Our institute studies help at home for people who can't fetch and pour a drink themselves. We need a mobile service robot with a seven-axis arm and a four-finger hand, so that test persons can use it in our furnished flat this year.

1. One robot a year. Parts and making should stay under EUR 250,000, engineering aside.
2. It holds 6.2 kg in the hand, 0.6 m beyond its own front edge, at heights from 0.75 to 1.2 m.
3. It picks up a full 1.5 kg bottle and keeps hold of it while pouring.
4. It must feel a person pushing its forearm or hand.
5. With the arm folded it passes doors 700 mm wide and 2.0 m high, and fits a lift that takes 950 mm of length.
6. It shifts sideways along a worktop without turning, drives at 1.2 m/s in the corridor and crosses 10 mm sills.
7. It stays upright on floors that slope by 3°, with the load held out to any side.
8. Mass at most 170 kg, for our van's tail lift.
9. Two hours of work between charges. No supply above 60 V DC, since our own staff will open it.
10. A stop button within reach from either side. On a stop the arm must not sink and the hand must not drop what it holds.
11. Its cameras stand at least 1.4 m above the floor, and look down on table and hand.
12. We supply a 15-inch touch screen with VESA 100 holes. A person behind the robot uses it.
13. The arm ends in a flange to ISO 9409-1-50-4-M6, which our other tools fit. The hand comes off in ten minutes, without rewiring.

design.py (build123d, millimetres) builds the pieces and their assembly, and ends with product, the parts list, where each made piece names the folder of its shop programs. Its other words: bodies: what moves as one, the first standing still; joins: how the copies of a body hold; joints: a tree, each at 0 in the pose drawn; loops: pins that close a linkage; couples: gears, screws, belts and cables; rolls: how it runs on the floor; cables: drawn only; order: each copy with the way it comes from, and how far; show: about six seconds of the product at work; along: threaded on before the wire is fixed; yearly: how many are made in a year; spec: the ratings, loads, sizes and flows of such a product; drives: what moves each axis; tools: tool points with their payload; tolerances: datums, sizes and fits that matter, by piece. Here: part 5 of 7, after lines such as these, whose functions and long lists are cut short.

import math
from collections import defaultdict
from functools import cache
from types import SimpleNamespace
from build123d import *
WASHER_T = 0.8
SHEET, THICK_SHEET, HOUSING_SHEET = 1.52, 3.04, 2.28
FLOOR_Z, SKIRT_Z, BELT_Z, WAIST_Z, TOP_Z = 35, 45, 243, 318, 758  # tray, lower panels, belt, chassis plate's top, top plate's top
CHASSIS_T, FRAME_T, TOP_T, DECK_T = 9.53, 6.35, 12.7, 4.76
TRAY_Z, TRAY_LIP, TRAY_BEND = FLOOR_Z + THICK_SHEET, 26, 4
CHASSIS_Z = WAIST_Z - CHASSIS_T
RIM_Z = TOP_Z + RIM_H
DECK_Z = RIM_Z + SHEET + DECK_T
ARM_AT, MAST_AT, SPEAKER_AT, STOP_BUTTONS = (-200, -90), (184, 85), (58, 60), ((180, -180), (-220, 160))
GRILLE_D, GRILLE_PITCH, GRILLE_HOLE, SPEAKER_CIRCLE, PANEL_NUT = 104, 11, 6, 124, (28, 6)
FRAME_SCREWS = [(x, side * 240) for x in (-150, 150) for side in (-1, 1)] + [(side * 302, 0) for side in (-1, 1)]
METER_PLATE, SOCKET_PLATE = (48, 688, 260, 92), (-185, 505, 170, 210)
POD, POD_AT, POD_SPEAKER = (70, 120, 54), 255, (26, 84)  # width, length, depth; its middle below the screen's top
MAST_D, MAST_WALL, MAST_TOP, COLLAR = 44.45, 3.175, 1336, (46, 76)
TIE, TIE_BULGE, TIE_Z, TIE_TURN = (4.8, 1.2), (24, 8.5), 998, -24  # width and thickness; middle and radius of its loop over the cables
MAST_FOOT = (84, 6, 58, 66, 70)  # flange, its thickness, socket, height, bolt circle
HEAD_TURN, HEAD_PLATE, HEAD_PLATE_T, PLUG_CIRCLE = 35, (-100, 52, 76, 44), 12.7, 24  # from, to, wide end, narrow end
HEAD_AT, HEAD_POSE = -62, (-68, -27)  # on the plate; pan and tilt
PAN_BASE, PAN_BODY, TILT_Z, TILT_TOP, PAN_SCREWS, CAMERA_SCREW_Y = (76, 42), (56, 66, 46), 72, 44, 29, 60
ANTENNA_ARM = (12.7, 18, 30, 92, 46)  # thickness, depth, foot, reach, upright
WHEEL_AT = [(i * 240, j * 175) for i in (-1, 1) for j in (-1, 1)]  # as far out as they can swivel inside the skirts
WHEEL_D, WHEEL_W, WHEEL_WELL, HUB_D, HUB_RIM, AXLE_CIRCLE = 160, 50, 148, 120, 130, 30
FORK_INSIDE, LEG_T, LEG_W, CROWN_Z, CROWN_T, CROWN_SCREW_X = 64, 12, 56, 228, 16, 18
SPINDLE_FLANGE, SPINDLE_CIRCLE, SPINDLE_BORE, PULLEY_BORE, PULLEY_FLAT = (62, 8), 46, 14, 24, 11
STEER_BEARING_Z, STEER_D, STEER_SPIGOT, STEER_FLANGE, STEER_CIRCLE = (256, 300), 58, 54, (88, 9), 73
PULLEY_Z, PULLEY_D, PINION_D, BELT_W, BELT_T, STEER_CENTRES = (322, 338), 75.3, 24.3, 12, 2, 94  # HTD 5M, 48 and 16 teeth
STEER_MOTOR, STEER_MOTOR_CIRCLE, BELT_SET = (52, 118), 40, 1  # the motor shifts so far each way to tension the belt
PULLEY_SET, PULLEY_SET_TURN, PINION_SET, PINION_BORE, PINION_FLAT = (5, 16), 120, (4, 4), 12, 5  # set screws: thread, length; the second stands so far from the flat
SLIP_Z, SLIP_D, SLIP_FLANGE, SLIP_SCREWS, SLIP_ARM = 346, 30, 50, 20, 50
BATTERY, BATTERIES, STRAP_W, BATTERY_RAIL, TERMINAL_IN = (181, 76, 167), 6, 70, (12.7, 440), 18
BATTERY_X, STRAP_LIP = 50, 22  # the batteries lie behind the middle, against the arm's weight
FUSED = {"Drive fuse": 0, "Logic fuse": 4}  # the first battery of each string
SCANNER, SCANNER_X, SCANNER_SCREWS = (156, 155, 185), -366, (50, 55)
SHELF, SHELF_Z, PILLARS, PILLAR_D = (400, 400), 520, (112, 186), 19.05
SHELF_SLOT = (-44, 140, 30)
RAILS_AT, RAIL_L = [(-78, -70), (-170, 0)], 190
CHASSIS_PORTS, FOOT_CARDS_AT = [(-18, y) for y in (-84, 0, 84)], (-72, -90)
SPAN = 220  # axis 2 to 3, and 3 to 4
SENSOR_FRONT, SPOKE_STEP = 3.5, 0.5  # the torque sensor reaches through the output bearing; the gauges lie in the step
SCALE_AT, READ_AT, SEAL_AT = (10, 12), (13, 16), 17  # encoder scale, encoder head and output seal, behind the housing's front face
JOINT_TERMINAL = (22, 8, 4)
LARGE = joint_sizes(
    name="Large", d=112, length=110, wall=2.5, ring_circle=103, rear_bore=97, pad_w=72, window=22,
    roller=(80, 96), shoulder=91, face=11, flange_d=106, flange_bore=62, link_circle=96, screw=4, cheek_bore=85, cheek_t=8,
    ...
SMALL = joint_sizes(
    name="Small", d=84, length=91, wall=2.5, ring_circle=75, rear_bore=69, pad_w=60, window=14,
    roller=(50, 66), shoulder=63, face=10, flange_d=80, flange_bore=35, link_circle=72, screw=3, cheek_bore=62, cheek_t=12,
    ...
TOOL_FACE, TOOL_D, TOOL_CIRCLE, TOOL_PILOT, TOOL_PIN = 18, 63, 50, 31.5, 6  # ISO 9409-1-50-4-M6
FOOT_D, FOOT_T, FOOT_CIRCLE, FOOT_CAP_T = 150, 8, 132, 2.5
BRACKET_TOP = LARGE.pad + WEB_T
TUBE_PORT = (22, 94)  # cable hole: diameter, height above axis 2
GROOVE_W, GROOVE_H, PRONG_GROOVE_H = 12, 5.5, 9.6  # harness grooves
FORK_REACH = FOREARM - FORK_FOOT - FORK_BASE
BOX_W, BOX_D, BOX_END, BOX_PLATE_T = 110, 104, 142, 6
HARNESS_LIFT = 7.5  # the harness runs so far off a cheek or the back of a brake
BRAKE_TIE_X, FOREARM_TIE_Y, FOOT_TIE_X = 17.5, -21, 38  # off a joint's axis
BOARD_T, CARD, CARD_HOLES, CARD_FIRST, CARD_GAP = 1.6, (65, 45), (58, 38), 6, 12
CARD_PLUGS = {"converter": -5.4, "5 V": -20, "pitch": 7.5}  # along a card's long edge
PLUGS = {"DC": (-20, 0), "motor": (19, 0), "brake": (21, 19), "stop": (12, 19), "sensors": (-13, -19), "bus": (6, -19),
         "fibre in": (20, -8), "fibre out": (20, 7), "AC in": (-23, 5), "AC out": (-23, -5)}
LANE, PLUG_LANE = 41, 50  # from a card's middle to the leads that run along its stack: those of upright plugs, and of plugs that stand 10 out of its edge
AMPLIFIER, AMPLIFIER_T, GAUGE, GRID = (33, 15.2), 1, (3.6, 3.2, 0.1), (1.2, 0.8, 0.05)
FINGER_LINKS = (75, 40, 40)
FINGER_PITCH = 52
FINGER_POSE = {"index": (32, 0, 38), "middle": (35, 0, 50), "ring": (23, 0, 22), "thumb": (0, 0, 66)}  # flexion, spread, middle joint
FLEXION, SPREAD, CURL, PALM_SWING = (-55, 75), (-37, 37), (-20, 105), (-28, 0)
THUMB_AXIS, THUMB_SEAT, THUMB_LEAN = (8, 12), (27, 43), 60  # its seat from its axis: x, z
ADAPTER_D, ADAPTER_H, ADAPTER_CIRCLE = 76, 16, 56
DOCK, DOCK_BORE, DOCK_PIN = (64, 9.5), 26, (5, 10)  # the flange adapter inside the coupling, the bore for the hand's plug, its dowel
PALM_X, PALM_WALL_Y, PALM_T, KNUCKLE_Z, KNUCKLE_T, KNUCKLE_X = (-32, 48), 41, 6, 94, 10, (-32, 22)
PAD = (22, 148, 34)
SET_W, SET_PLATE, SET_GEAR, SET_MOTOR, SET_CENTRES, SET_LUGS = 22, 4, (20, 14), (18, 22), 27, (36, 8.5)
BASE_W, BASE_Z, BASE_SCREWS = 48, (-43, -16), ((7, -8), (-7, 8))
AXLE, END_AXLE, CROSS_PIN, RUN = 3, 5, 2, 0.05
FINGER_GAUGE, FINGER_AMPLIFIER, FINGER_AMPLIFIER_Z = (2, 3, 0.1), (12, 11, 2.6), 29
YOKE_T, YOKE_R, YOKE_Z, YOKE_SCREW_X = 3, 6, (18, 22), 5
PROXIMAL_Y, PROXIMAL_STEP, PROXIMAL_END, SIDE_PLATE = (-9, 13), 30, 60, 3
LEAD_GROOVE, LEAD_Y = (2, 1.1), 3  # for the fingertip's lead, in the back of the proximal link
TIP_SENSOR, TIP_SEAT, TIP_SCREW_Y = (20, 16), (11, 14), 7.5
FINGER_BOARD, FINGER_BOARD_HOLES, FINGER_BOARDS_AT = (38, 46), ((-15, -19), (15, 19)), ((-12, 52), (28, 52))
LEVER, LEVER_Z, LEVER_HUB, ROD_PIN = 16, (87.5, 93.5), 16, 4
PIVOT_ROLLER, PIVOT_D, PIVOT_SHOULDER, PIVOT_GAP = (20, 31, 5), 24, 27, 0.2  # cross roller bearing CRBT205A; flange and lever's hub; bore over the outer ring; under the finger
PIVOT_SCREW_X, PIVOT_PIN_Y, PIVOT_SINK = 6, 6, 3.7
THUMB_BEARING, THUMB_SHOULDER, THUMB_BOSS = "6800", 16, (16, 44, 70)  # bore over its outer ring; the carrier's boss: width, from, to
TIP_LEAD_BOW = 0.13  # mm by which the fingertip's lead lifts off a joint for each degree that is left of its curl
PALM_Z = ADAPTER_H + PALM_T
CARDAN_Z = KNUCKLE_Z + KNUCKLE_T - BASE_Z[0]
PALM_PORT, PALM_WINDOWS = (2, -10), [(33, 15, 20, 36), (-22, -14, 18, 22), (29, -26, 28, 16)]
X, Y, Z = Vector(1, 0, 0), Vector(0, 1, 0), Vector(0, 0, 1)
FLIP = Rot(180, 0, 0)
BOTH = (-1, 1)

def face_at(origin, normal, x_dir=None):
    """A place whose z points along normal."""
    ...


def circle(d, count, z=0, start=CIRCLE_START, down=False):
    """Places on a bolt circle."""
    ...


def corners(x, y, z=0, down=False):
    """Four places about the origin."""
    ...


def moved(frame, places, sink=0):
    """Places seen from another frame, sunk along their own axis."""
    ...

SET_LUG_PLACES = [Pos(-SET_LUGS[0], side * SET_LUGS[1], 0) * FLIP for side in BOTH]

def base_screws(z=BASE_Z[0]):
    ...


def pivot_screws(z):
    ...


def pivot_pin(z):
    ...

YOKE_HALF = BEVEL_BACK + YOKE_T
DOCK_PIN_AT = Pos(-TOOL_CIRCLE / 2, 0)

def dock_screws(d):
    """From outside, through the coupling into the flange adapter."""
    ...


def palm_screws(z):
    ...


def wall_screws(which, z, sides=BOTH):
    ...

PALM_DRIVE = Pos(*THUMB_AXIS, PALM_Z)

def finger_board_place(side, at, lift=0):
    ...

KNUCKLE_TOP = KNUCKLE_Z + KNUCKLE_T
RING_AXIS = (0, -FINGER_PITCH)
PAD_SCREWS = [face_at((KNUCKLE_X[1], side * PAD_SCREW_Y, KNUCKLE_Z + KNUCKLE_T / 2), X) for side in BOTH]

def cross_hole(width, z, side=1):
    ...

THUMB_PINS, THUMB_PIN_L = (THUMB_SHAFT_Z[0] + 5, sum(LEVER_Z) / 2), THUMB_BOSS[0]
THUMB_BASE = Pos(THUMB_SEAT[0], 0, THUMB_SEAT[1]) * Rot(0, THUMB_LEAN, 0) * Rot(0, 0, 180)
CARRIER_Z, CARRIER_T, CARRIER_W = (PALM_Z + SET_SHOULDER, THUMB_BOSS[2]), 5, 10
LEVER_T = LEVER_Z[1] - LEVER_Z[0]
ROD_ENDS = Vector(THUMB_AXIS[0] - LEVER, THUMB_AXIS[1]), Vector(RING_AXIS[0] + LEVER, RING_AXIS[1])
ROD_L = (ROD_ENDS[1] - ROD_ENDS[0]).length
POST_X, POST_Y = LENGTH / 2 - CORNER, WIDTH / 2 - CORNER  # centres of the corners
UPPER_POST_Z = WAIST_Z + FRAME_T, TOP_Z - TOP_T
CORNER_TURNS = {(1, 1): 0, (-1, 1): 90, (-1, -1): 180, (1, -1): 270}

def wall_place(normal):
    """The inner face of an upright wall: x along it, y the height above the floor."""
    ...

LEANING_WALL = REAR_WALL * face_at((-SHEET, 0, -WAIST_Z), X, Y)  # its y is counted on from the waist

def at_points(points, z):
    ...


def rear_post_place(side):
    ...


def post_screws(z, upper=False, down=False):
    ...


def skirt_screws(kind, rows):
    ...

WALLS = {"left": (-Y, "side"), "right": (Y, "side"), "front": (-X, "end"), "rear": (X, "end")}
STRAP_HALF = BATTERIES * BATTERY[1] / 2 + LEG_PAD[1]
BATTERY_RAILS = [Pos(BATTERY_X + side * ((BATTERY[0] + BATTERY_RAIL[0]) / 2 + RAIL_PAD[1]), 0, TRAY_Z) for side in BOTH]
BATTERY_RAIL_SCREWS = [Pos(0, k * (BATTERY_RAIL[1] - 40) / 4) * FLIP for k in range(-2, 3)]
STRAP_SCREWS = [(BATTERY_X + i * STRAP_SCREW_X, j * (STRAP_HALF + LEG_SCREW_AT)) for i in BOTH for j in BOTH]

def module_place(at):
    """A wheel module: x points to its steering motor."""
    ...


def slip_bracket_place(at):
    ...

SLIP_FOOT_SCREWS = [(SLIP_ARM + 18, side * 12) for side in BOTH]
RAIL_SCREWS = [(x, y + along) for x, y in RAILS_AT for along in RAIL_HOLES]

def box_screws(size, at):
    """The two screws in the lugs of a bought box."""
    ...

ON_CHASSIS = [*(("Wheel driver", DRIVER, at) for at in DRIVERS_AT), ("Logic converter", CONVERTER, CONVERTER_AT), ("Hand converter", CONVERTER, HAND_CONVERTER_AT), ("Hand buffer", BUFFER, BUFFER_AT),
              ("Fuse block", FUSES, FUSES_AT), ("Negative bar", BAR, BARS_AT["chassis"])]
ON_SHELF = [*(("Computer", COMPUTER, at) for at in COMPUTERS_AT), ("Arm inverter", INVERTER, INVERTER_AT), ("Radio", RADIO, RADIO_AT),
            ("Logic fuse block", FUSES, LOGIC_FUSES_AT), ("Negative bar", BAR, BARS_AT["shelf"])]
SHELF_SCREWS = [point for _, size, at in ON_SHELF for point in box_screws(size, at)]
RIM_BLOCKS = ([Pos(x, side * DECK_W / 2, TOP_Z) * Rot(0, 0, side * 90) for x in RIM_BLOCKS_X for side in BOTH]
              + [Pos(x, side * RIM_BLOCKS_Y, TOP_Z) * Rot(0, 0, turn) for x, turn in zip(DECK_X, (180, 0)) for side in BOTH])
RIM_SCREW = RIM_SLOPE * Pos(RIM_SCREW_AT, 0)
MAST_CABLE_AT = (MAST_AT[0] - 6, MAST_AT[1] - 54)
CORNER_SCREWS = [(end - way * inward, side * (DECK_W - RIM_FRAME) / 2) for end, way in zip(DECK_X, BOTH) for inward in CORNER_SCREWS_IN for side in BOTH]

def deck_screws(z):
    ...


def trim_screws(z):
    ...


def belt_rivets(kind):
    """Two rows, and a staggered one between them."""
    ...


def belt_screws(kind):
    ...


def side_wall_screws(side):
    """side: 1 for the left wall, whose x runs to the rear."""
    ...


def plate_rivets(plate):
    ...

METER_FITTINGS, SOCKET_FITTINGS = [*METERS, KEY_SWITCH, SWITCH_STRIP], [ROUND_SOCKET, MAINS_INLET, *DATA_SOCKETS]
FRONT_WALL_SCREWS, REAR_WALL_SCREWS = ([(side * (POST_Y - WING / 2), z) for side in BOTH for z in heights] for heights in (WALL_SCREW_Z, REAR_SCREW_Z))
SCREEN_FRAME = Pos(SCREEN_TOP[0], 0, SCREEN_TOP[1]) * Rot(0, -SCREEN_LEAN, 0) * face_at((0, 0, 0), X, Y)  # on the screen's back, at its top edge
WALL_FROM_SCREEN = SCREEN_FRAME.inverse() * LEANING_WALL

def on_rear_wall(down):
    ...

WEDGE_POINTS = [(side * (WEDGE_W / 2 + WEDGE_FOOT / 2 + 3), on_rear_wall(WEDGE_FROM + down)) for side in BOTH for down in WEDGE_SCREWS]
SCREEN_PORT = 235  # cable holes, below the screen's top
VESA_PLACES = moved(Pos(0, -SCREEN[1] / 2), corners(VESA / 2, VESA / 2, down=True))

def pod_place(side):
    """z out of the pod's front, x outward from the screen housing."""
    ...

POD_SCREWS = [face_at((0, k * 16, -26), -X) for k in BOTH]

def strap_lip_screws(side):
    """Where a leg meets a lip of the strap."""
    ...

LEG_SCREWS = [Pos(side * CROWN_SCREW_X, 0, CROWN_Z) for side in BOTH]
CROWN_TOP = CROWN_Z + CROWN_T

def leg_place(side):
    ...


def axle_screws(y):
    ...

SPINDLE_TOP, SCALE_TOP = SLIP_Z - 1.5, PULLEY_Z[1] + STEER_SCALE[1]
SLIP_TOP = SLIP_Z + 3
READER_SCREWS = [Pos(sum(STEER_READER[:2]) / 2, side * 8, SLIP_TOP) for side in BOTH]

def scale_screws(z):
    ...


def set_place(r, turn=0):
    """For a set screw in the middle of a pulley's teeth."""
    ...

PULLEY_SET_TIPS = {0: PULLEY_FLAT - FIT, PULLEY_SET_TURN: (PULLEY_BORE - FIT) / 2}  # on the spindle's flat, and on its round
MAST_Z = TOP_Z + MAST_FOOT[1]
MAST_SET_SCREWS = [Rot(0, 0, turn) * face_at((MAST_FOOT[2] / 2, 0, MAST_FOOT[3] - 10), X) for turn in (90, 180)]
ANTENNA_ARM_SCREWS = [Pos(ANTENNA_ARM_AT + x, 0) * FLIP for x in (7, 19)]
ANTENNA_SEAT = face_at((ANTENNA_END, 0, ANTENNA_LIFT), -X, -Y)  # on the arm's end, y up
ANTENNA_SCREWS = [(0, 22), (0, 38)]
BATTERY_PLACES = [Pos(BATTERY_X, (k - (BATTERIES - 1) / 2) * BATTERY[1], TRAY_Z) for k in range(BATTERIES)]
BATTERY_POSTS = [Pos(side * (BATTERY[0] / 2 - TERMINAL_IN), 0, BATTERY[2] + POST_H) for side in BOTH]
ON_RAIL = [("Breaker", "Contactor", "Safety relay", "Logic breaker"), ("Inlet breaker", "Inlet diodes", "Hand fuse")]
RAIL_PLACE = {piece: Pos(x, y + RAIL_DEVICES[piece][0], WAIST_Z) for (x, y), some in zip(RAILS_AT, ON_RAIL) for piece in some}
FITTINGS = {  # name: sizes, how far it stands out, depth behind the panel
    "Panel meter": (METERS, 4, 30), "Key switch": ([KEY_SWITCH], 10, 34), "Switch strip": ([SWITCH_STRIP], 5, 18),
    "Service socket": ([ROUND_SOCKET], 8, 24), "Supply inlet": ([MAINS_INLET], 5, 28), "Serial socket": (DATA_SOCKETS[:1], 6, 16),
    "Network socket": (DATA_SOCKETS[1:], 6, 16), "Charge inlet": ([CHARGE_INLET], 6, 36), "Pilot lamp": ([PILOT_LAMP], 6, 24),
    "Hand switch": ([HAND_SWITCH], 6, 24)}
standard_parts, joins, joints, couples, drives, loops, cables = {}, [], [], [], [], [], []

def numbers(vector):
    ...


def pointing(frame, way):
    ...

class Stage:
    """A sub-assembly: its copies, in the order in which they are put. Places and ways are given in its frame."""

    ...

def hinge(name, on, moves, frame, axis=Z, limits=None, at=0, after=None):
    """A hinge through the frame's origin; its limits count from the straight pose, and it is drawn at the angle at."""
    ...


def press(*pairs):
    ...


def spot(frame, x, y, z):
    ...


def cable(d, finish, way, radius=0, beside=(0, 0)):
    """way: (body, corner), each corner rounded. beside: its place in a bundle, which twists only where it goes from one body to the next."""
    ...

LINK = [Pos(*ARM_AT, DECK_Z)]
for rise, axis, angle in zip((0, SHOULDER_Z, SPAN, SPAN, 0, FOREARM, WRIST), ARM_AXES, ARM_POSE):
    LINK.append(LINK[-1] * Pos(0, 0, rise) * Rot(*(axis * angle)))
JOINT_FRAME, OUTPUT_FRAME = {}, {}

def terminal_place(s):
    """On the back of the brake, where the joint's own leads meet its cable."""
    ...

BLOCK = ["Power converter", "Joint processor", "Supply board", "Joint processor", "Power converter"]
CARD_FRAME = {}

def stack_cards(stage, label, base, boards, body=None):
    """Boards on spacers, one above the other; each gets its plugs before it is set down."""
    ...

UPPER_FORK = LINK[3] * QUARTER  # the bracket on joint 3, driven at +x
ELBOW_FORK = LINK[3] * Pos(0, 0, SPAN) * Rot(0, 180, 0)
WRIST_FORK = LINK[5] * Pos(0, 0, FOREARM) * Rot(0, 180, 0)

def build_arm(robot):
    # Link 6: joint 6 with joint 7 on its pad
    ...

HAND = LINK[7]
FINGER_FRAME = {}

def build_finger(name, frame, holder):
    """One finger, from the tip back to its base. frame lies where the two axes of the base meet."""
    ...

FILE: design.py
def build_hand(robot, tool_flange):
    palm = "link 7"
    thumb_axis, ring_axis = Pos(*THUMB_AXIS), Pos(*RING_AXIS)
    rod = Pos(ROD_ENDS[0]) * Pos(0, 0, LEVER_Z[0] - THICK_SHEET - 0.1) * Rot(0, 0, X.get_signed_angle(ROD_ENDS[1] - ROD_ENDS[0], Z))
    hinge("palm", palm, "thumb carrier", HAND * thumb_axis * Pos(0, 0, CARRIER_Z[0]), Z, PALM_SWING)
    hinge("palm rod", "thumb carrier", "palm rod", HAND * rod)
    hinge("ring swivel", palm, "ring carrier", HAND * ring_axis * Pos(0, 0, KNUCKLE_Z))
    loops.append({"between": ["palm rod", "ring carrier"], "at": numbers((HAND * rod * Pos(ROD_L, 0)).position), "axis": pointing(HAND, Z)})

    ring = Stage("ring finger on its pivot", HAND * ring_axis, "ring carrier")
    pivot = ring.put("Ring pivot", Pos(0, 0, KNUCKLE_Z))
    ring.take(build_finger("ring", ring.frame * Pos(0, 0, CARDAN_Z + PIVOT_GAP), "ring carrier"), Z, 10)
    ring.dowel(AXLE, 20, pivot_pin(LEVER_Z[0] + 20), pivot)

    knuckles = Stage("knuckles", HAND, palm)
    plate = knuckles.put("Knuckle plate")
    seat = ring_axis * Pos(0, 0, KNUCKLE_Z)
    roller = knuckles.unit([("Pivot roller inner ring", seat, "ring carrier"), ("Pivot roller outer ring", seat, palm)], -Z, 10)
    joins.append([roller[1], plate, "glue"])
    balls = knuckles.bearing(THUMB_BEARING, thumb_axis * Pos(0, 0, KNUCKLE_Z), "thumb carrier", palm, -Z, 10)
    shaft = knuckles.put("Thumb shaft", thumb_axis, Z, 60, "thumb carrier")
    press((balls[0], shaft), (balls[1], plate))
    for name, y in ("index", FINGER_PITCH), ("middle", 0):
        knuckles.take(build_finger(name, HAND * Pos(0, y, CARDAN_Z), palm), Z, 10)
        knuckles.screws("Cap", 3, 10, moved(Pos(0, y), base_screws(KNUCKLE_Z + 5)))
    knuckles.take(ring, Z, 25)
    levers = {"ring carrier": ring_axis * Pos(0, 0, LEVER_Z[0]), "thumb carrier": thumb_axis * Pos(0, 0, LEVER_Z[0]) * Rot(0, 0, 180)}
    knuckles.put("Ring lever", levers["ring carrier"], -Z, 20, "ring carrier")
    knuckles.screws("Cap", 3, 18, moved(levers["ring carrier"], pivot_screws(PIVOT_SINK)), "ring carrier")
    crank = knuckles.put("Palm lever", levers["thumb carrier"], -Z, 55, "thumb carrier")
    knuckles.dowel(CROSS_PIN, THUMB_PIN_L, levers["thumb carrier"] * cross_hole(-THUMB_PIN_L, LEVER_T / 2, -1), crank, "thumb carrier")
    knuckles.put("Palm rod", rod, -Z, 10, "palm rod")
    for body, place in levers.items():
        knuckles.put("Shoulder screw", place * Pos(LEVER, 0) * FLIP, -Z, 12, body)
    knuckles.put("Palm pad", face_at((KNUCKLE_X[1], 0, KNUCKLE_Z + KNUCKLE_T / 2), X), X, 10)
    knuckles.screws("Cap", 3, 10, moved(Pos(), PAD_SCREWS, -4), travel=PAD[0] + 8)

    thumb = Stage("thumb on its carrier", HAND * thumb_axis, "thumb carrier")
    carrier = thumb.put("Thumb carrier")
    thumb.take(build_finger("thumb", thumb.frame * THUMB_BASE * Pos(0, 0, -BASE_Z[0]), "thumb carrier"), pointing(THUMB_BASE, Z), 10)
    thumb.screws("Cap", 3, 10, moved(THUMB_BASE, base_screws(-CARRIER_T)))

    frame = Stage("palm frame", HAND, palm)
    frame.grommets("Palm grommet", [Pos(*PALM_PORT, PALM_Z)], frame.put("Palm plate"))
    for side in BOTH:
        frame.put("Palm wall", Pos(0, side * PALM_WALL_Y), travel=10)
    frame.screws("Countersunk", 3, 10, wall_screws("foot", ADAPTER_H))

    # The hand is built and tried on the bench, from its coupling up
    hand = Stage("hand", HAND, palm)
    hand.put("Wrist plug", way=Z, travel=15, join=(hand.put("Wrist coupling"), "glue"))
    hand.take(frame, Z, 10)
    hand.screws("Countersunk", 4, 12, palm_screws(PALM_Z))
    drive = hand.unit([("Finger drive", PALM_DRIVE, palm), ("Finger drive output", PALM_DRIVE, "thumb carrier")], Z, 80)
    hand.screws("Cap", 2, 8, moved(PALM_DRIVE * Pos(0, 0, SET_PLATE), [place * FLIP for place in SET_LUG_PLACES]))
    drives.append({"joint": "palm", "by": drive, "rated": 1.7, "peak": 2.4, "speed": 60})
    hand.take(thumb, Z, 70)
    hand.take(knuckles, Z, 60)
    hand.screws("Cap", 3, 10, wall_screws("head", KNUCKLE_TOP - 4))
    hand.dowel(CROSS_PIN, THUMB_PIN_L, thumb_axis * cross_hole(-THUMB_PIN_L, THUMB_PINS[0]), carrier, "thumb carrier", 45)
    for side in BOTH:
        for at in FINGER_BOARDS_AT:
            spots = moved(finger_board_place(side, at), [Pos(*hole) for hole in FINGER_BOARD_HOLES])
            hand.several(f"Spacer M3x{CARD_FIRST}", spots, 10)
            hand.put("Finger board", finger_board_place(side, at, CARD_FIRST), side * Y, 10)
            hand.screws("Button", 3, 6, moved(Pos(), spots, -CARD_FIRST - BOARD_T))

    # It docks on the flange adapter, which also makes its contacts
    out = pointing(HAND, Z)
    robot.dowel(TOOL_PIN, 2 * TOOL_PIN, HAND * Pos(TOOL_CIRCLE / 2, 0, -TOOL_PIN), tool_flange, palm)
    adapter = robot.put("Flange adapter", HAND, out, 12, palm)
    robot.screws("Cap", 6, 10, moved(HAND, circle(TOOL_CIRCLE, 4, DOCK[1] - 6.5, 45)), palm)
    robot.put("Wrist socket", HAND, out, 15, palm, (adapter, "glue"))
    robot.dowel(*DOCK_PIN, HAND * DOCK_PIN_AT * Pos(0, 0, DOCK[1] - DOCK_PIN[1] / 2), adapter, palm)
    robot.take(hand, out, 15)
    robot.screws("Countersunk", 3, 10, moved(HAND, dock_screws(ADAPTER_D)), palm)


# ---------------------------------------------------------------- platform
HEAD_PLATE_FRAME = Pos(*MAST_AT, MAST_TOP + COLLAR[1]) * Rot(0, 0, HEAD_TURN)
PAN_FRAME = HEAD_PLATE_FRAME * Pos(HEAD_AT, 0, HEAD_PLATE_T) * Rot(0, 0, HEAD_POSE[0])
TILT_FRAME = PAN_FRAME * Pos(0, 0, TILT_Z) * Rot(0, HEAD_POSE[1], 0)
WHEEL_AXLE = Pos(0, 0, WHEEL_D / 2) * Rot(-90, 0, 0)
rolling = []


def rivets(stage, grip, places):
    piece = f"Rivet 4x{grip:.1f}"
    standard_parts[piece] = {"bought": f"RIVET 4x{grip:.2f}"}
    stage.several(piece, places, 12)


def fit_wheel_module(chassis, k, at):
    """Hub motor in its fork, spindle, bearings, belt drive, absolute encoder and slip ring."""
    fork_body, wheel_body, pinion_body, module = f"fork {k}", f"wheel {k}", f"steering motor {k}", module_place(at)
    wheel = Stage(f"wheel {k} on its motor", Pos(*at), fork_body)
    *motor, tyre = wheel.unit([("Hub motor", WHEEL_AXLE, fork_body), ("Wheel hub", WHEEL_AXLE, wheel_body), ("Tyre", WHEEL_AXLE, wheel_body)])
    joins.append([tyre, motor[1], "glue"])
    for side in BOTH:
        wheel.put("Fork leg", leg_place(side), side * Y, 10)
        wheel.screws("Cap", 5, 20, axle_screws(side * (FORK_INSIDE / 2 + LEG_T)))
    wheel.put("Fork crown", travel=10)
    wheel.screws("Cap", 6, 20, [place for side in BOTH for place in moved(leg_place(side), LEG_SCREWS, 6.5 - CROWN_T)])
    spindle = wheel.put("Steering spindle", travel=10)
    wheel.screws("Countersunk", 6, 20, circle(SPINDLE_CIRCLE, 4, CROWN_TOP + SPINDLE_FLANGE[1], 45))
    lower = wheel.bearing("6005", Pos(0, 0, STEER_BEARING_Z[0]), fork_body, "platform", Z, 90)
    housing = wheel.put("Steering housing", travel=90, body="platform")
    upper = wheel.bearing("6005", Pos(0, 0, STEER_BEARING_Z[1]), fork_body, "platform", Z)
    press((lower[0], spindle), (upper[0], spindle), (lower[1], housing), (upper[1], housing))

    chassis.take(wheel, -Z, 40)
    chassis.screws("Countersunk", 6, 16, moved(module, circle(STEER_CIRCLE, 4, WAIST_Z, 45)))
    seat = module * Pos(STEER_CENTRES, 0)
    steering = chassis.unit([("Steering motor", seat, "platform"), ("Steering motor shaft", seat, pinion_body)], -Z, 35)
    standard_parts["Washer M4"] = {"bought": "ISO7089 M4"}
    chassis.several("Washer M4", moved(seat, circle(STEER_MOTOR_CIRCLE, 4, WAIST_Z, 0)), 5)
    chassis.screws("Button", 4, 16, moved(seat, circle(STEER_MOTOR_CIRCLE, 4, WAIST_Z + WASHER_T, 0)))
    pulley = chassis.put("Steering pulley", Pos(*at), travel=30, body=fork_body)
    chassis.screws("Set", *PULLEY_SET, [Pos(*at) * set_place(tip + PULLEY_SET[1], turn) for turn, tip in PULLEY_SET_TIPS.items()], fork_body, 30)
    chassis.put("Steering scale", Pos(*at), travel=10, body=fork_body)
    chassis.screws("Button", 3, 8, moved(Pos(*at), scale_screws(SCALE_TOP)), fork_body)
    chassis.put("Circlip 24", Pos(*at, SCALE_TOP), travel=10, body=fork_body, join=(spindle, "snap"))
    pinion = chassis.put("Motor pulley", seat, travel=20, body=pinion_body)
    chassis.screws("Set", *PINION_SET, [seat * set_place(PINION_FLAT + PINION_SET[1])], pinion_body, 12)
    chassis.put("Circlip 12", seat * Pos(0, 0, PULLEY_Z[1]), travel=10, body=pinion_body, join=(steering[1], "snap"))
    band = chassis.copy("Steering belt", module)
    chassis.steps.append({"put": [band], "in_place": "wound"})
    bracket = slip_bracket_place(at)
    slip = chassis.unit([("Slip ring", bracket, "platform"), ("Slip ring rotor", bracket, fork_body)], Z, 15)
    joins.append([slip[1], spindle, "glue"])
    holder = Stage(f"slip ring bracket {k}", bracket, "platform")
    holder.put("Slip ring bracket")
    holder.put("Steering reader", way=-Z, travel=10)
    holder.screws("Button", 3, 6, moved(Pos(), READER_SCREWS, -SHEET))
    chassis.take(holder, Z, 35)
    chassis.screws("Button", 4, 8, moved(bracket, at_points(SLIP_FOOT_SCREWS, WAIST_Z + SHEET)))
    chassis.screws("Button", 3, 5, [bracket * Pos(0, side * SLIP_SCREWS, SLIP_TOP + SHEET) for side in BOTH])

    hinge(f"steer {k}", "platform", fork_body, Pos(*at, STEER_BEARING_Z[0]))
    hinge(f"wheel {k}", fork_body, wheel_body, Pos(*at) * WHEEL_AXLE)
    hinge(f"steering motor {k}", "platform", pinion_body, seat * Pos(0, 0, CHASSIS_Z))
    couples.append({"follows": f"steering motor {k}", "drive": f"steer {k}", "between": [pinion, pulley], "belt": band})
    drives.append({"joint": f"steer {k}", "by": steering, "rated": 9, "peak": 18, "speed": 180})
    drives.append({"joint": f"wheel {k}", "by": motor, "rated": 12, "peak": 40, "speed": 860, "brake": True})
    rolling.append([f"wheel {k}", tyre])


def fit_boxes(stage, boxes, z):
    for piece, size, at in boxes:
        stage.put(piece, Pos(*at, z), travel=10)
    stage.screws("Cap", 4, 8, at_points([point for _, size, at in boxes for point in box_screws(size, at)], z + 2))


def build_head():
    head = Stage("head", Pos(), "platform")
    unit = head.unit([("Pan base", HEAD_PLATE_FRAME * Pos(HEAD_AT, 0, HEAD_PLATE_T), "platform"), ("Pan body", PAN_FRAME, "head pan"), ("Tilt bracket", TILT_FRAME, "head tilt")])
    head.put("Stereo camera", TILT_FRAME * Pos(0, 0, TILT_TOP), pointing(TILT_FRAME, Z), 10, "head tilt")
    head.screws("Cap", 4, 12, [TILT_FRAME * Pos(0, side * CAMERA_SCREW_Y, TILT_TOP - 5) * FLIP for side in BOTH], "head tilt")
    hinge("pan", "platform", "head pan", PAN_FRAME * Pos(0, 0, PAN_BASE[1]), Z, (-159, 159), HEAD_POSE[0] + HEAD_TURN)
    hinge("tilt", "head pan", "head tilt", TILT_FRAME, Y, (-47, 31), HEAD_POSE[1])
    drives.append({"joint": "pan", "by": unit[:2], "rated": 2, "peak": 2.8, "speed": 300})
    drives.append({"joint": "tilt", "by": unit[1:], "rated": 2, "peak": 2.8, "speed": 300})

    mast = Stage("mast", HEAD_PLATE_FRAME, "platform")
    tube = mast.put("Mast", Pos(0, 0, MAST_Z - MAST_TOP - COLLAR[1]))
    mast.put("Mast collar", Pos(0, 0, -COLLAR[1]), travel=30, join=(tube, "glue"))
    plate = Stage("head plate", HEAD_PLATE_FRAME, "platform")
    plate.put("Head plate")
    top = Pos(0, 0, HEAD_PLATE_T)
    plate.put("Antenna arm", top, travel=10)
    plate.screws("Cap", 4, 16, moved(Pos(), ANTENNA_ARM_SCREWS, 4.5))
    plate.put("Antenna", top * ANTENNA_SEAT, X, 10)
    plate.screws("Button", 4, 25, moved(top * ANTENNA_SEAT, at_points(ANTENNA_SCREWS, ANTENNA_ARM[1])))
    mast.take(plate, Z, 10)
    mast.screws("Countersunk", 5, 20, circle(PLUG_CIRCLE, 3, HEAD_PLATE_T, 60))
    mast.take(head, Z, 10)
    mast.screws("Cap", 4, 20, moved(Pos(HEAD_AT, 0), corners(PAN_SCREWS, PAN_SCREWS, down=True)))
    return mast

def build_left_wall():
    wall = Stage("left wall", wall_place(-Y), "platform")
    sheet = wall.put("Left wall")
    holder = {}
    for piece, plate, fittings in ("Meter plate", METER_PLATE, METER_FITTINGS), ("Socket plate", SOCKET_PLATE, SOCKET_FITTINGS):
        holder.update(dict.fromkeys(fittings, wall.put(piece, Pos(0, 0, SHEET), travel=10)))
        rivets(wall, 2 * SHEET, at_points(plate_rivets(plate), 2 * SHEET))
    for piece, (fittings, _, depth) in FITTINGS.items():
        for fitting in fittings:
            wall.put(piece, Pos(*fitting[:2], SHEET * (2 if fitting in holder else 1)), travel=depth + 5, join=(holder.get(fitting, sheet), "snap"))
    return wall


def build_rear_wall():
    screen = Stage("screen", SCREEN_FRAME, "platform")
    wedge = screen.put("Screen wedge")
    screen.clinch_nuts(4, moved(WALL_FROM_SCREEN, at_points(WEDGE_POINTS, SHEET + HOUSING_SHEET)), wedge)
    screen.grommets("Screen grommet", [Pos(0, -SCREEN_PORT, -HOUSING_SHEET) * FLIP], wedge)
    screen.grommets("Speaker grommet", [pod_place(side) * face_at((-HOUSING_SHEET, 0, -26), -X) for side in BOTH], wedge)
    screen.unit([(part, Pos(), None) for part in ("Screen", "Screen gasket", "Screen glass")], Z, 10)
    screen.screws("Cap", 4, 10, moved(Pos(), VESA_PLACES, -HOUSING_SHEET))
    for side in BOTH:
        pod = Stage(f"speaker {'left' if side < 0 else 'right'}", SCREEN_FRAME * pod_place(side), "platform")
        case = pod.put("Speaker pod")
        pod.put("Pod speaker", Pos(POD[0] / 2 + 5, 0), travel=25, join=(case, "glue"))
        screen.take(pod, side * X, 70)
        standard_parts["Tapping screw 4.2x13"] = {"bought": "TAPPING 4.2x13"}
        screen.several("Tapping screw 4.2x13", moved(pod_place(side), POD_SCREWS, -HOUSING_SHEET), 15)
    wall = Stage("rear wall", LEANING_WALL, "platform")
    wall.grommets("Wall grommet", [Pos(0, on_rear_wall(SCREEN_PORT)) * FLIP], wall.put("Rear wall"))
    wall.take(screen, Z, 10)
    wall.screws("Button", 4, 6, [place * FLIP for place in at_points(WEDGE_POINTS, 0)])
    return wall


def build_robot():
    robot = Stage("robot", Pos(), "platform")

    # Floor tray with batteries, scanner and posts
    tray = robot.put("Floor tray")
    behind = lambda kind, row: [place * FLIP for place in at_points(skirt_screws(kind, [row]), -THICK_SHEET)]
    robot.clinch_nuts(4, [place for normal, kind in WALLS.values() for place in moved(wall_place(normal), behind(kind, 0))], tray)
    robot.clinch_nuts(5, [place * FLIP for place in at_points(STRAP_SCREWS, FLOOR_Z)], tray)
    for (i, j), turn in CORNER_TURNS.items():
        robot.put("Lower post", Pos(i * POST_X, j * POST_Y) * Rot(0, 0, turn), travel=40)
    robot.screws("Button", 6, 16, post_screws(FLOOR_Z, down=True))
    robot.put("Laser scanner", Pos(SCANNER_X, 0, TRAY_Z), travel=40)
    robot.screws("Button", 6, 12, moved(Pos(SCANNER_X, 0), corners(*SCANNER_SCREWS, FLOOR_Z, down=True)))
    rails = robot.several("Battery rail", BATTERY_RAILS, 10)
    robot.screws("Button", 4, 10, [place for rail in BATTERY_RAILS for place in moved(rail, BATTERY_RAIL_SCREWS, -THICK_SHEET)])
    for side, place, rail in zip(BOTH, BATTERY_RAILS, rails):
        robot.put("Rail pad", place * face_at((-side * BATTERY_RAIL[0] / 2, 0, BATTERY_RAIL[0] / 2), -side * X), -side * X, 10, join=(rail, "glue"))
    for place in BATTERY_PLACES:
        robot.put("Battery", place, travel=180)
    pad = robot.put("Strap pad", Pos(BATTERY_X, 0, TRAY_Z + BATTERY[2]), travel=10)
    strap = Stage("battery strap", Pos(BATTERY_X, 0), "platform")
    band = strap.put("Battery strap", join=(pad, "glue"))
    strap.clinch_nuts(5, [place * FLIP for side in BOTH for place in moved(Pos(), strap_lip_screws(side), SHEET)], band)
    for side in BOTH:
        leg = strap.put("Strap leg", Rot(0, 0, 90 - 90 * side), side * Y, 10)
        strap.screws("Button", 5, 8, moved(Pos(), strap_lip_screws(side), -SHEET))
        strap.put("Leg pad", face_at((0, side * STRAP_HALF, TRAY_Z + BATTERY[2] / 2), -side * Y), -side * Y, 10, join=(leg, "glue"))
    robot.take(strap, Z, 180)
    robot.screws("Button", 5, 8, at_points(STRAP_SCREWS, TRAY_Z + SHEET))
    for piece, k in FUSED.items():
        robot.put(piece, BATTERY_PLACES[k] * BATTERY_POSTS[0], travel=10)
        robot.screws("Button", 5, 10, [BATTERY_PLACES[k] * BATTERY_POSTS[0] * Pos(0, 0, 3)])

    # Chassis plate with the wheel modules and the electrics
    chassis = Stage("chassis", Pos(), "platform")
    chassis.grommets("Chassis grommet", at_points(CHASSIS_PORTS, WAIST_Z), chassis.put("Chassis plate"))
    for k, at in enumerate(WHEEL_AT, 1):
        fit_wheel_module(chassis, k, at)
    fit_boxes(chassis, ON_CHASSIS, WAIST_Z)
    for at, devices in zip(RAILS_AT, ON_RAIL):
        rail = chassis.put("Top hat rail", Pos(*at, WAIST_Z), travel=10)
        for piece in devices:
            chassis.put(piece, RAIL_PLACE[piece], travel=10, join=(rail, "snap"))
    chassis.screws("Cap", 4, 8, at_points(RAIL_SCREWS, WAIST_Z + 1))
    chassis.several("Shelf pillar", corners(*PILLARS, WAIST_Z), 10)
    chassis.screws("Cap", 6, 20, corners(*PILLARS, CHASSIS_Z, down=True))
    shelf = Stage("shelf", Pos(), "platform")
    shelf.clinch_nuts(4, [place * FLIP for place in at_points(SHELF_SCREWS, SHELF_Z)], shelf.put("Shelf"))
    chassis.take(shelf, Z, 10)
    chassis.screws("Button", 6, 12, corners(*PILLARS, SHELF_Z + THICK_SHEET))
    fit_boxes(chassis, ON_SHELF, SHELF_Z + THICK_SHEET)
    robot.take(chassis, Z, 320)
    robot.screws("Countersunk", 6, 20, post_screws(WAIST_Z))

    # Upper frame
    frame = Stage("upper frame", Pos(), "platform")
    frame.put("Cabinet frame")
    for j, piece in zip(BOTH, ("Left rear post", "Right rear post")):
        frame.put("Front post", Pos(-POST_X, j * POST_Y) * Rot(0, 0, CORNER_TURNS[-1, j]), travel=10)
        frame.put(piece, rear_post_place(j), travel=10)
    frame.screws("Countersunk", 6, 20, post_screws(WAIST_Z, True, True))
    robot.take(frame, Z, 300)
    robot.screws("Cap", 6, 16, at_points(FRAME_SCREWS, UPPER_POST_Z[0]))
    top = Stage("top plate", Pos(), "platform")
    top.grommets("Top grommet", at_points([MAST_CABLE_AT], TOP_Z), top.put("Top plate"))
    stack_cards(top, "foot", Pos(*FOOT_CARDS_AT, TOP_Z - TOP_T) * FLIP, BLOCK[:3])
    robot.take(top, Z, 20)
    robot.screws("Countersunk", 6, 25, post_screws(TOP_Z, True))

    # Walls, belts and skirts
    robot.take(build_left_wall(), -Y, 45)
    robot.put("Right wall", wall_place(Y), Y, 10)
    robot.put("Front wall", wall_place(-X), -X, 10)
    robot.take(build_rear_wall(), pointing(LEANING_WALL, Z), 10)
    for place, points in (wall_place(-Y), side_wall_screws(1)), (wall_place(Y), side_wall_screws(-1)), (wall_place(-X), FRONT_WALL_SCREWS), (LEANING_WALL, REAR_WALL_SCREWS):
        robot.screws("Button", 4, 6, moved(place, at_points(points, SHEET)))
    for name, (normal, kind) in WALLS.items():
        band = Stage(f"{name} belt", wall_place(normal), "platform")
        band.put(f"{kind.title()} belt")
        band.clinch_nuts(4, behind(kind, 2), band.put(f"{kind.title()} backing", Pos(0, 0, -THICK_SHEET), -Z, 10))
        rivets(band, SHEET + THICK_SHEET, at_points(belt_rivets(kind), SHEET))
        robot.take(band, normal, 10)
        skirt = robot.put("Side skirt" if kind == "side" else f"{name.title()} skirt", wall_place(normal), normal, 130)
        if name == "left":
            robot.put("Skirt plate", wall_place(normal) * Pos(0, 0, SHEET), normal, 10, join=(skirt, "glue"))
        for length, points in (6, belt_screws(kind) + skirt_screws(kind, [1])), (8, skirt_screws(kind, [0, 2])):
            robot.screws("Button", 4, length, moved(wall_place(normal), at_points(points, SHEET)))

    # Mast foot, rim and deck
    foot = Pos(*MAST_AT, TOP_Z)
    robot.put("Mast foot", foot, travel=10)
    robot.screws("Cap", 5, 16, moved(foot, circle(MAST_FOOT[4], 4, MAST_FOOT[1], 45)))
    robot.put("Arm support", Pos(*ARM_AT, TOP_Z), travel=10)
    robot.several("Rim block", RIM_BLOCKS, 10)
    rim = Stage("rim", Pos(), "platform")
    rim.clinch_nuts(4, [place * FLIP for place in at_points(CORNER_SCREWS, RIM_Z)], rim.put("Deck rim"))
    robot.take(rim, Z, 60)
    robot.screws("Button", 4, 8, [place * RIM_SCREW * Pos(0, 0, SHEET) for place in RIM_BLOCKS])
    deck = Stage("deck", Pos(), "platform")
    deck.grommets("Deck grommet", at_points([MAST_CABLE_AT], DECK_Z), deck.put("Deck"))
    for at in STOP_BUTTONS:
        deck.unit([("Stop switch", Pos(*at, DECK_Z), None), ("Stop mushroom", Pos(*at, DECK_Z), None)], Z, 55)
        deck.put("Panel nut", Pos(*at, DECK_Z - DECK_T) * FLIP, -Z, 50)
    deck.put("Foot trim", Pos(*ARM_AT, DECK_Z), travel=10)
    deck.screws("Countersunk", 4, 10, moved(Pos(*ARM_AT), trim_screws(DECK_Z + DECK_T)))
    deck.put("Deck speaker", Pos(*SPEAKER_AT, DECK_Z - DECK_T), -Z, 10)
    deck.screws("Button", 4, 10, moved(Pos(*SPEAKER_AT), circle(SPEAKER_CIRCLE, 4, DECK_Z, 45)))
    robot.take(deck, Z, 70)
    robot.screws("Button", 5, 55, deck_screws(DECK_Z))
    robot.screws("Button", 4, 10, at_points(CORNER_SCREWS, DECK_Z))
    robot.take(build_head(), Z, 55)
    robot.screws("Set", 6, 6, moved(foot, MAST_SET_SCREWS, (MAST_FOOT[2] - MAST_D) / 2 - 6))
    tie = robot.copy("Cable tie", Pos(*MAST_AT, TIE_Z) * Rot(0, 0, TIE_TURN))
    robot.steps.append({"put": [tie], "in_place": "tied"})
    joins.append([tie, "Mast-1", "tie"])

    build_hand(robot, build_arm(robot))
    return robot


robot = build_robot()


# A wire is (diameter, finish, place in its bundle). Power wires have thin PTFE: 2.6 is 2.5 mm2, 1.8 is 1.3 mm2, 1.2 is 0.35 mm2.
# The fibres are multi-core plastic ones, which bend to a radius of 5; a fibre and the leads that meet it end to end are one length.
# All are threaded with bare contacts and ferrules; the plugs' housings go on afterwards, and come off again for a repair.
# No plug lies inside a joint: each joint brings its own cable, and is plugged in at its boards, under the deck, in the open link 2 or in the elbow's box.
RED, BLACK, GREY_LEAD = "red rubber", "black rubber", "grey rubber"
HARNESS = {"DC+": (2.6, RED, (-1.3, -1.2)), "DC-": (2.6, BLACK, (1.3, -1.2)), "AC": (3, "blue rubber", (-4.1, -1.2)), "stop": (1.6, "yellow rubber", (0.8, 1.3)),
           "fibre": (2.2, "orange plastic", (3.7, -1.2)), "return": (2.2, "green plastic", (2.7, 1.3)),
           "hand+": (1.8, "brown plastic", (-2.7, 1.3)), "hand-": (1.8, "white rubber", (-0.9, 1.3))}
HAND_HARNESS = {"hand+": (1.8, "brown plastic", (2.8, 0.9)), "hand-": (1.8, "white rubber", (2.8, -0.9)), "bus": (3, GREY_LEAD, (-2.9, 0))}  # the bus has the stop line too, on which the fingers stand still
PHASES = "UVW"
LARGE_CABLE = {"U": (1.8, BLACK, (-1.8, -1)), "V": (1.8, BLACK, (0, -1)), "W": (1.8, BLACK, (1.8, -1)), "signals": (2.6, GREY_LEAD, (0, 1.2))}
BESIDE_HARNESS = {"U": (1.8, BLACK, (-1.8, 3.3)), "V": (1.8, BLACK, (0, 3.3)), "W": (1.8, BLACK, (1.8, 3.3)), "signals": (2.6, GREY_LEAD, (0, -3.9))}
SMALL_CABLE = 3.8  # three phases of 0.35 mm2 and ten signal cores of 0.05
HARNESS_BEND = 14
BUS_SPLICE_Y = -PALM_WALL_Y - PALM_T / 2 - CARD_FIRST / 2  # between the palm's wall and its first board
JOINT_SIZE = dict(enumerate([LARGE] * 4 + [SMALL] * 3, 1))
HOUSING_BODY = dict(enumerate(["platform", "link 1", "link 2", "link 4", "link 4", "link 6", "link 6"], 1))
FLANGE_BODY = dict(enumerate(["link 1", "link 2", "link 3", "link 3", "link 5", "link 5", "link 7"], 1))


def on(body, frame, *points):
    return [(body, spot(frame, *point)) for point in points]


def in_joint(k, *points):
    return on(HOUSING_BODY[k], JOINT_FRAME[k], *points)


def passage(s):
    """Radius of the room between motor and wall."""
    return (s.motor_d + s.d) / 4 - s.wall / 2


def past_motor(k, side=1, y=0, depth=None):
    """From a pad's window, past motor and brake, to the rear mouth of the hollow shaft."""
    s = JOINT_SIZE[k]
    back = -s.end_at - HARNESS_LIFT
    return in_joint(k, (side * passage(s), y, -(depth or s.middle)), (side * passage(s), y, back), (0, 0, back))


def at_terminal(k, x=0, y=0, z=JOINT_TERMINAL[2]):
    return on(HOUSING_BODY[k], JOINT_FRAME[k] * terminal_place(JOINT_SIZE[k]), (x, y, z))


def lay_bundle(wires, way, radius=HARNESS_BEND):
    """Gives where each wire starts, and where it ends."""
    starts, ends = {}, {}
    for name, (d, finish, beside) in wires.items():
        cable(d, finish, way, radius, beside)
        starts[name], ends[name] = (Vector(cables[-1]["through"][k][1]) for k in (0, -1))
    return starts, ends


def lay_joint_leads(k):
    """Windings, Hall sensors, encoder and torque amplifier, to the terminal on the brake."""
    s = JOINT_SIZE[k]
    gap, port, back, half = (s.motor_d + s.rear_bore) / 4, s.shield_at - 6, s.end_at + 6, s.phase_d / 2
    wires = {"U": (s.phase_d, "copper", (-half, -half)), "V": (s.phase_d, "copper", (half, -half)), "W": (s.phase_d, "copper", (-half, half)), "Hall": (1.2, GREY_LEAD, (half, half))}
    lay_bundle(wires, in_joint(k, (0, s.stator_d / 2 - 2, -port), (0, gap, -port), (0, gap, -s.end_at - half)) + at_terminal(k, 0, -JOINT_TERMINAL[1] / 2, 2.5), 3.7 * s.phase_d)
    hole = s.spline_d / 2 + 2.5
    cable(1.2, GREY_LEAD, on(HOUSING_BODY[k], JOINT_FRAME[k] * Rot(0, 0, 45), (s.lead_r, 0, -READ_AT[1]), (s.lead_r, 0, -s.carrier_at - 1.5), (hole, 0, -s.spline_at - 1), (hole, 0, -s.end_at - 1))
          + at_terminal(k, JOINT_TERMINAL[0] / 2, 0, 2))
    mouth, rim = s.bush_bore / 2 - 0.6, SENSOR_FRONT + AMPLIFIER_T
    cable(1, GREY_LEAD, on(FLANGE_BODY[k], OUTPUT_FRAME[k], (0, 14, rim), (0, 14, rim + 4.5), (0, mouth, rim + 4.5))
          + in_joint(k, (0, mouth, -back)) + at_terminal(k, 0, JOINT_TERMINAL[1] / 2, 2), 3.6)


def from_plug(card, name, shift=0):
    """Out of a plug to the nearer short side of its card. Those on the long edges stand upright; the others leave straight, past the plug's body."""
    x, y = PLUGS[name]
    upright = [(x, y, 0), (x, y, 9), (math.copysign(LANE, x), 0.45 * y, 9)]
    return [spot(card, *point) for point in (upright if abs(y) > 15 else [(x, y + shift, 1), (math.copysign(PLUG_LANE, x), y + shift, 4.5)])]


def lay_block(body, cards, feed, onward, joints):
    """The loom of a stack. feed, onward and each of joints give the places where it meets the wires of a cable.
    The DC wires pass the converters' plugs, which take only their own joint's current."""
    local = lambda point: (cards[0].inverse() * Pos(point)).position
    top = local(cards[-1].position).Z + 7

    def lead(d, finish, start, end):
        way = from_plug(*start)
        if isinstance(end, tuple):
            way += from_plug(*end)[::-1]
        elif end:
            here, there = local(way[-1]), local(end)
            z = min(there.Z, top)
            corner = (38, 30) if there.Y > CARD[1] / 2 + 4 else (45, min(here.Y + 12 * d, 25)) if abs(z - here.Z) < SPLICE_Z + 2 else (abs(here.X), 0)
            way += [spot(cards[0], math.copysign(corner[0], here.X), corner[1], z), end]
        else:
            return
        cable(d, finish, [(body, point) for point in way], 3.2 * d)

    converters, processors = cards[::4], cards[1::2]
    for name, boards, into, out_of, shift in (("DC+", converters, "DC", "DC", -2.5), ("DC-", converters, "DC", "DC", 2.5), ("AC", cards[2:3], "AC in", "AC out", 0),
                                              ("stop", processors, "stop", "stop", 0), ("fibre", processors, "fibre in", "fibre out", 0)):
        d, finish = min(HARNESS[name][0], LEAD_D.get(name, math.inf)), HARNESS[name][1]
        lead(d, finish, (boards[0], into, shift), feed[name])
        for board, following in zip(boards, [(other, into, shift) for other in boards[1:]] + [onward.get(name)]):
            lead(d, finish, (board, out_of, shift), following)
    for converter, processor, (s, ends) in zip(converters, processors, joints):
        for name, shift in zip(PHASES, (3.5, 0, -3.5)):
            lead(s.phase_d, BLACK, (converter, "motor", shift), ends[name])
        lead(1.1, BLACK, (converter, "brake"), ends["signals"])
        lead(1.4, GREY_LEAD, (processor, "sensors"), ends["signals"])
    lead(1.4, GREY_LEAD, (processors[-1], "bus"), onward.get("bus"))

    # Converter to processor, and 5 V from the supply board
    edge, supply = CARD[1] / 2, CARD_PLUGS["5 V"]
    loop = lambda card, x: on(body, card, (x, edge - 6, 0), (x, edge - 6, 7), (x, edge + 1.8, 7))
    for low, x, shift in ((0, CARD_PLUGS["converter"], 0), (1, supply, 0), (2, supply, CARD_PLUGS["pitch"]), (3, CARD_PLUGS["converter"], 0))[:len(cards) - 1]:
        cable(1.1, GREY_LEAD, loop(cards[low], x + shift) + loop(cards[low + 1], x)[::-1], 3.5)


SPLICE_Z = 16  # above the last card of a stack
LEAD_D = {"AC": 2, "stop": 1.2}  # without the sheath that they have in the harness


def lay_arm():
    """Gives the places where the cabinet's wires meet the arm's."""
    large, small = LARGE.inside / 2 + LARGE.cheek_t, SMALL.inside / 2 + SMALL.cheek_t - PRONG_GROOVE_H / 2
    foot, shoulder, web = CARD_FRAME["foot"], CARD_FRAME["shoulder"], BRACKET_TOP + GROOVE_H / 2
    under_cap, over_cheek, behind = -LARGE.length - FOOT_CAP_T - HARNESS_LIFT, large + HARNESS_LIFT, -LARGE.end_at - HARNESS_LIFT

    to_port = on("link 2", LINK[2], (0, over_cheek, 0), (0, over_cheek, BRACKET_TOP - 2), (0, large - 8, TUBE_PORT[1]), (0, 38, TUBE_PORT[1]), (0, 38, TUBE_PORT[1] + 18))
    first = on("platform", foot[-1], (-15, 0, SPLICE_Z), (-15, 0, 40), (-58, 0, 40)) + in_joint(1, (LARGE.d / 2 + 6, 0, under_cap), (0, 0, under_cap)) + past_motor(2) + to_port
    second = (on("link 2", shoulder[-1], (0, 0, SPLICE_Z)) + past_motor(3) + on("link 3", UPPER_FORK, (0, large + 12, 0), (0, large + 12, web), (0, 0, web))
              + on("link 3", ELBOW_FORK, (0, large - 2.5, SPAN - web), (0, over_cheek, SPAN - web - 11), (0, over_cheek, 0)))
    under_boards = -LARGE.pad - BOX_PLATE_T - CARD_FIRST / 2 + 0.6
    under = lambda y, depth: spot(JOINT_FRAME[4], under_boards, y, -LARGE.middle - depth)
    into_box = past_motor(4, -1, 0, LARGE.middle + 12)[::-1] + [("link 4", under(0, 12))]

    def from_box(y, aside):
        """Across joint 4, behind its brake and so far aside of its axis."""
        return ([("link 4", under(y, -2))] + past_motor(4, -1, y, LARGE.middle)[:2] + in_joint(4, *((side * 15, aside, behind) for side in BOTH))
                + past_motor(4)[1::-1])

    to_wrist = from_box(-5, FOREARM_TIE_Y) + on("link 5", WRIST_FORK, (0, 0, FORK_REACH - 13), (0, small, FORK_REACH - 13), (0, small, 0)) + past_motor(6)[::-1]
    in_foot, in_tube = lay_bundle(HARNESS, first)
    over_stack, in_box = lay_bundle(HARNESS, second + into_box)
    for_hand, _ = lay_bundle(HAND_HARNESS, to_wrist + on("link 7", HAND, (0, 0, 0)))

    # The hand's supply and the returning fibre pass the stacks by
    for name in "hand+", "hand-", "return":
        d, finish, _ = HARNESS[name]
        cable(d, finish, [("link 2", point) for point in (in_tube[name], in_tube[name] + Vector(pointing(LINK[2], Z)) * 30, over_stack[name])])
        if name in for_hand:
            cable(d, finish, [("link 4", in_box[name]), ("link 4", for_hand[name])])

    # One cable a joint, from the terminal on its brake to the plugs of its boards
    for k in JOINT_SIZE:
        lay_joint_leads(k)
    sides = {
        1: lay_bundle(LARGE_CABLE, on("platform", foot[-1], (-15, 14, SPLICE_Z), (-15, 14, 34)) + in_joint(1, (0, 10, -LARGE.length - 45), (0, 10, -LARGE.length + 3)) + at_terminal(1), 10)[0],
        2: lay_bundle(BESIDE_HARNESS, at_terminal(2, 0, 0, 5.5) + in_joint(2, (0, 0, behind - 4)) + to_port)[1],
        3: lay_bundle(LARGE_CABLE, on("link 2", shoulder[-1], (0, 8, SPLICE_Z)) + past_motor(3, 1, 8)[:2] + at_terminal(3, JOINT_TERMINAL[0] / 2, 0, 3), 10)[0],
        4: lay_bundle(LARGE_CABLE, [("link 4", under(6, 2))] + in_joint(4, (-passage(LARGE), 6, -LARGE.middle - 2), (-43, 16, -LARGE.end_at - 3)) + at_terminal(4, -JOINT_TERMINAL[0] / 2, 0, 3), 10)[0]}
    through_pad = lambda k: in_joint(k, (passage(JOINT_SIZE[k]), 0, -JOINT_SIZE[k].middle - 18)) + at_terminal(k + 1, 0, JOINT_TERMINAL[1] / 2)
    ways = {5: (from_box(-8, FOREARM_TIE_Y - 10)[:-1] + through_pad(4), (0, 0)), 6: (to_wrist[:-3] + in_joint(6, (0, -1, -SMALL.end_at - HARNESS_LIFT - 3)) + at_terminal(6, 0, 0, 6), (0, 2)), 7: (to_wrist[:-1] + through_pad(6), (0, -2))}
    for k, (way, beside) in ways.items():
        start = lay_bundle({"all": (SMALL_CABLE, BLACK, beside)}, way)[0]["all"]
        sides[k] = dict.fromkeys(LARGE_CABLE, start)

    served = lambda *some: [(JOINT_SIZE[k], sides[k]) for k in some]
    feed = {name: spot(foot[-1], 12, 3 * k - 6, SPLICE_Z) for k, name in enumerate(("DC+", "DC-", "AC", "stop", "fibre"))}
    between = {"stop": under(2, 0), "fibre": under(-1, 0)}  # from one stack of the box to the other
    lay_block("platform", foot, feed, in_foot, served(1))
    lay_block("link 2", shoulder, in_tube, over_stack, served(2, 3))
    lay_block("link 4", CARD_FRAME["elbow"], in_box, between, served(4, 5))
    lay_block("link 4", CARD_FRAME["wrist"], in_box | between, {"fibre": in_box["return"], "bus": for_hand["bus"]}, served(6, 7))
    return in_foot | feed


def lay_hand():
    """Each finger's cable goes to the drives in its base, and on over the back of the finger to the third drive, the amplifier and the fingertip sensor."""
    board_y, back = PALM_WALL_Y + PALM_T / 2 + CARD_FIRST + BOARD_T, -SET_W / 2
    (rear_x, _), (front_x, middle_z) = FINGER_BOARDS_AT
    top, bottom = (middle_z + side * (FINGER_BOARD[1] / 2 - 3.4) for side in (1, -1))
    plug = lambda side, board_x, x, z: (board_x - side * x, side * (board_y + 1.6), z)
    leads = {"index": [plug(1, rear_x, -8, top), plug(1, rear_x, -8, top + 11), (-32, 62, KNUCKLE_Z)],
             "middle": [plug(-1, rear_x, -8, top), plug(-1, rear_x, -8, top + 11), (-44, -board_y + 2, top + 12), (-42, 0, KNUCKLE_Z)],
             "ring": [plug(-1, front_x, -8, top), (front_x - 8, -board_y - 4, top + 11), (rear_x + 10, -board_y - 10, top + 10), (-34, -62, KNUCKLE_Z)],
             "thumb": [plug(1, front_x, -8, top), plug(1, front_x, -8, top + 11), (front_x + 34, board_y + 4, top + 10), (front_x + 44, board_y + 6, 24)]}
    for name, (base, first, second, third) in FINGER_FRAME.items():
        holder = {"ring": "ring carrier", "thumb": "thumb carrier"}.get(name, "link 7")
        proximal, middle, distal = (f"{name} {link}" for link in ("proximal", "middle", "distal"))
        cable(3, "white rubber", on("link 7", HAND, *leads[name]) + on(holder, base, (back - 18, 0, -30), (back, 0, -30)))
        cable(2, BLACK, on(holder, base, (back, 0, -22), (back - 18, 0, -20)) + on(proximal, first, (back - 16, 0, 24), (back, 0, 26)), 12)
        cable(0.6, GREY_LEAD, on(proximal, first, (-YOKE_HALF - 0.4, YOKE_R - 1.5, YOKE_Z[0] - 4), (-YOKE_HALF - 0.4, YOKE_R - 1.5, YOKE_Z[1] + 1), (back + 0.4, 3, FINGER_AMPLIFIER_Z - 3)))
        beside = PROXIMAL_Y[0] - SET_PLATE / 2
        cable(1.2, GREY_LEAD, on(proximal, first, (back + 0.4, -2, 26), (back - 5, -2, 26), (back - 5, beside, 26), (-5, beside, 26), (-5, beside, FINGER_LINKS[0] - SET_LUGS[0] - 3)), 3.8)

        # The tip's lead leaves the amplifier in the groove under the shell. It is tied on the middle link, where it takes up that link's gauges, and stands in a bow over each joint: it is long enough for the full curl
        curl = FINGER_POSE[name][2]
        bow = lambda frame, body, spare: on(body, frame * Rot(0, -curl / 2, 0), *((-spare - TIP_LEAD_BOW * (CURL[1] - curl), LEAD_Y, z) for z in (-5, 5)))
        groove = back + LEAD_GROOVE[1] / 2
        cable(1, BLACK, on(proximal, first, (groove, LEAD_Y, FINGER_AMPLIFIER_Z + FINGER_AMPLIFIER[1] / 2), (groove, LEAD_Y, PROXIMAL_END + 3), (-9.5, LEAD_Y, FINGER_LINKS[0] - 3.5))
              + bow(second, middle, 14)[1:] + on(middle, second, *((-11.2, LEAD_Y, FINGER_LINKS[1] / 2 + z) for z in (-2, 5))) + bow(third, middle, 14)
              + on(distal, third, (-8, LEAD_Y, 7), (-8, LEAD_Y, TIP_SEAT[1])), 4)
    motor = THUMB_AXIS[0] - SET_CENTRES, THUMB_AXIS[1]
    cable(2, "white rubber", on("link 7", HAND, plug(1, front_x, 3, top), plug(1, front_x, 3, top + 10), (front_x - 6, 28, top + 10), (motor[0], 26, top), (*motor, top - 12),
                                (*motor, PALM_Z + SET_MOTOR[1])), 6.5)

    # From the wrist plug to a trunk round the palm; each board has leads of its own from it
    _, ends = lay_bundle(HAND_HARNESS, on("link 7", HAND, (*PALM_PORT, ADAPTER_H - 2), (*PALM_PORT, middle_z), (rear_x, BUS_SPLICE_Y, middle_z), (rear_x, BUS_SPLICE_Y, bottom - 8)))
    for name, x, d, drop in ("hand+", 5.2, 1.4, 12), ("hand-", 3.2, 1.4, 14), ("bus", -5.6, 1.6, 16):
        finish, z = HAND_HARNESS[name][1], bottom - drop
        under = lambda side, board_x: plug(side, board_x, x, z)
        cable(max(d, min(HAND_HARNESS[name][0], 1.8)), finish, on("link 7", HAND, under(-1, front_x), *(under(side, PALM_X[0] - 10 + side * x) for side in BOTH), under(1, front_x)))
        cable(1.8, finish, [("link 7", ends[name])] + on("link 7", HAND, under(-1, rear_x - x)))
        for side in BOTH:
            for board_x in rear_x, front_x:
                cable(d, finish, on("link 7", HAND, under(side, board_x), plug(side, board_x, x, bottom)))


lanes = []


def wire(d, finish, start, end):
    """Across the cabinet, between two ends that are given from the terminal outward. Each has a height of its own, and a place in the shelf's slot."""
    def led(points, k):
        points = [point if len(tuple(point)) == 2 else ("platform", point) for point in points]
        last = Vector(points[-1][1])
        level = (SHELF_Z + 102 if last.Z > SHELF_Z else WAIST_Z + 84) + k % 9 * 6
        upright = len(points) == 1 or abs((last - Vector(points[-2][1])).normalized().Z) > 0.99
        return points + [("platform", (last.X, last.Y, level))] * upright, level

    (a, from_z), (b, to_z) = led(start, len(cables)), led(end, len(cables))
    slot = []
    if from_z != to_z:
        at = SHELF_SLOT[0] + (len(lanes) % 2 - 0.5) * 12, (len(lanes) // 2 - 5) * 9
        lanes.append(at)
        for end, level in (a, from_z), (b, to_z):
            near = math.dist(tuple(end[-1][1])[:2], at) < 7 * d
            slot.append(("platform", (*at, SHELF_Z + math.copysign(25, level - SHELF_Z) if near else level)))
    cable(d, finish, a + slot + b[::-1])
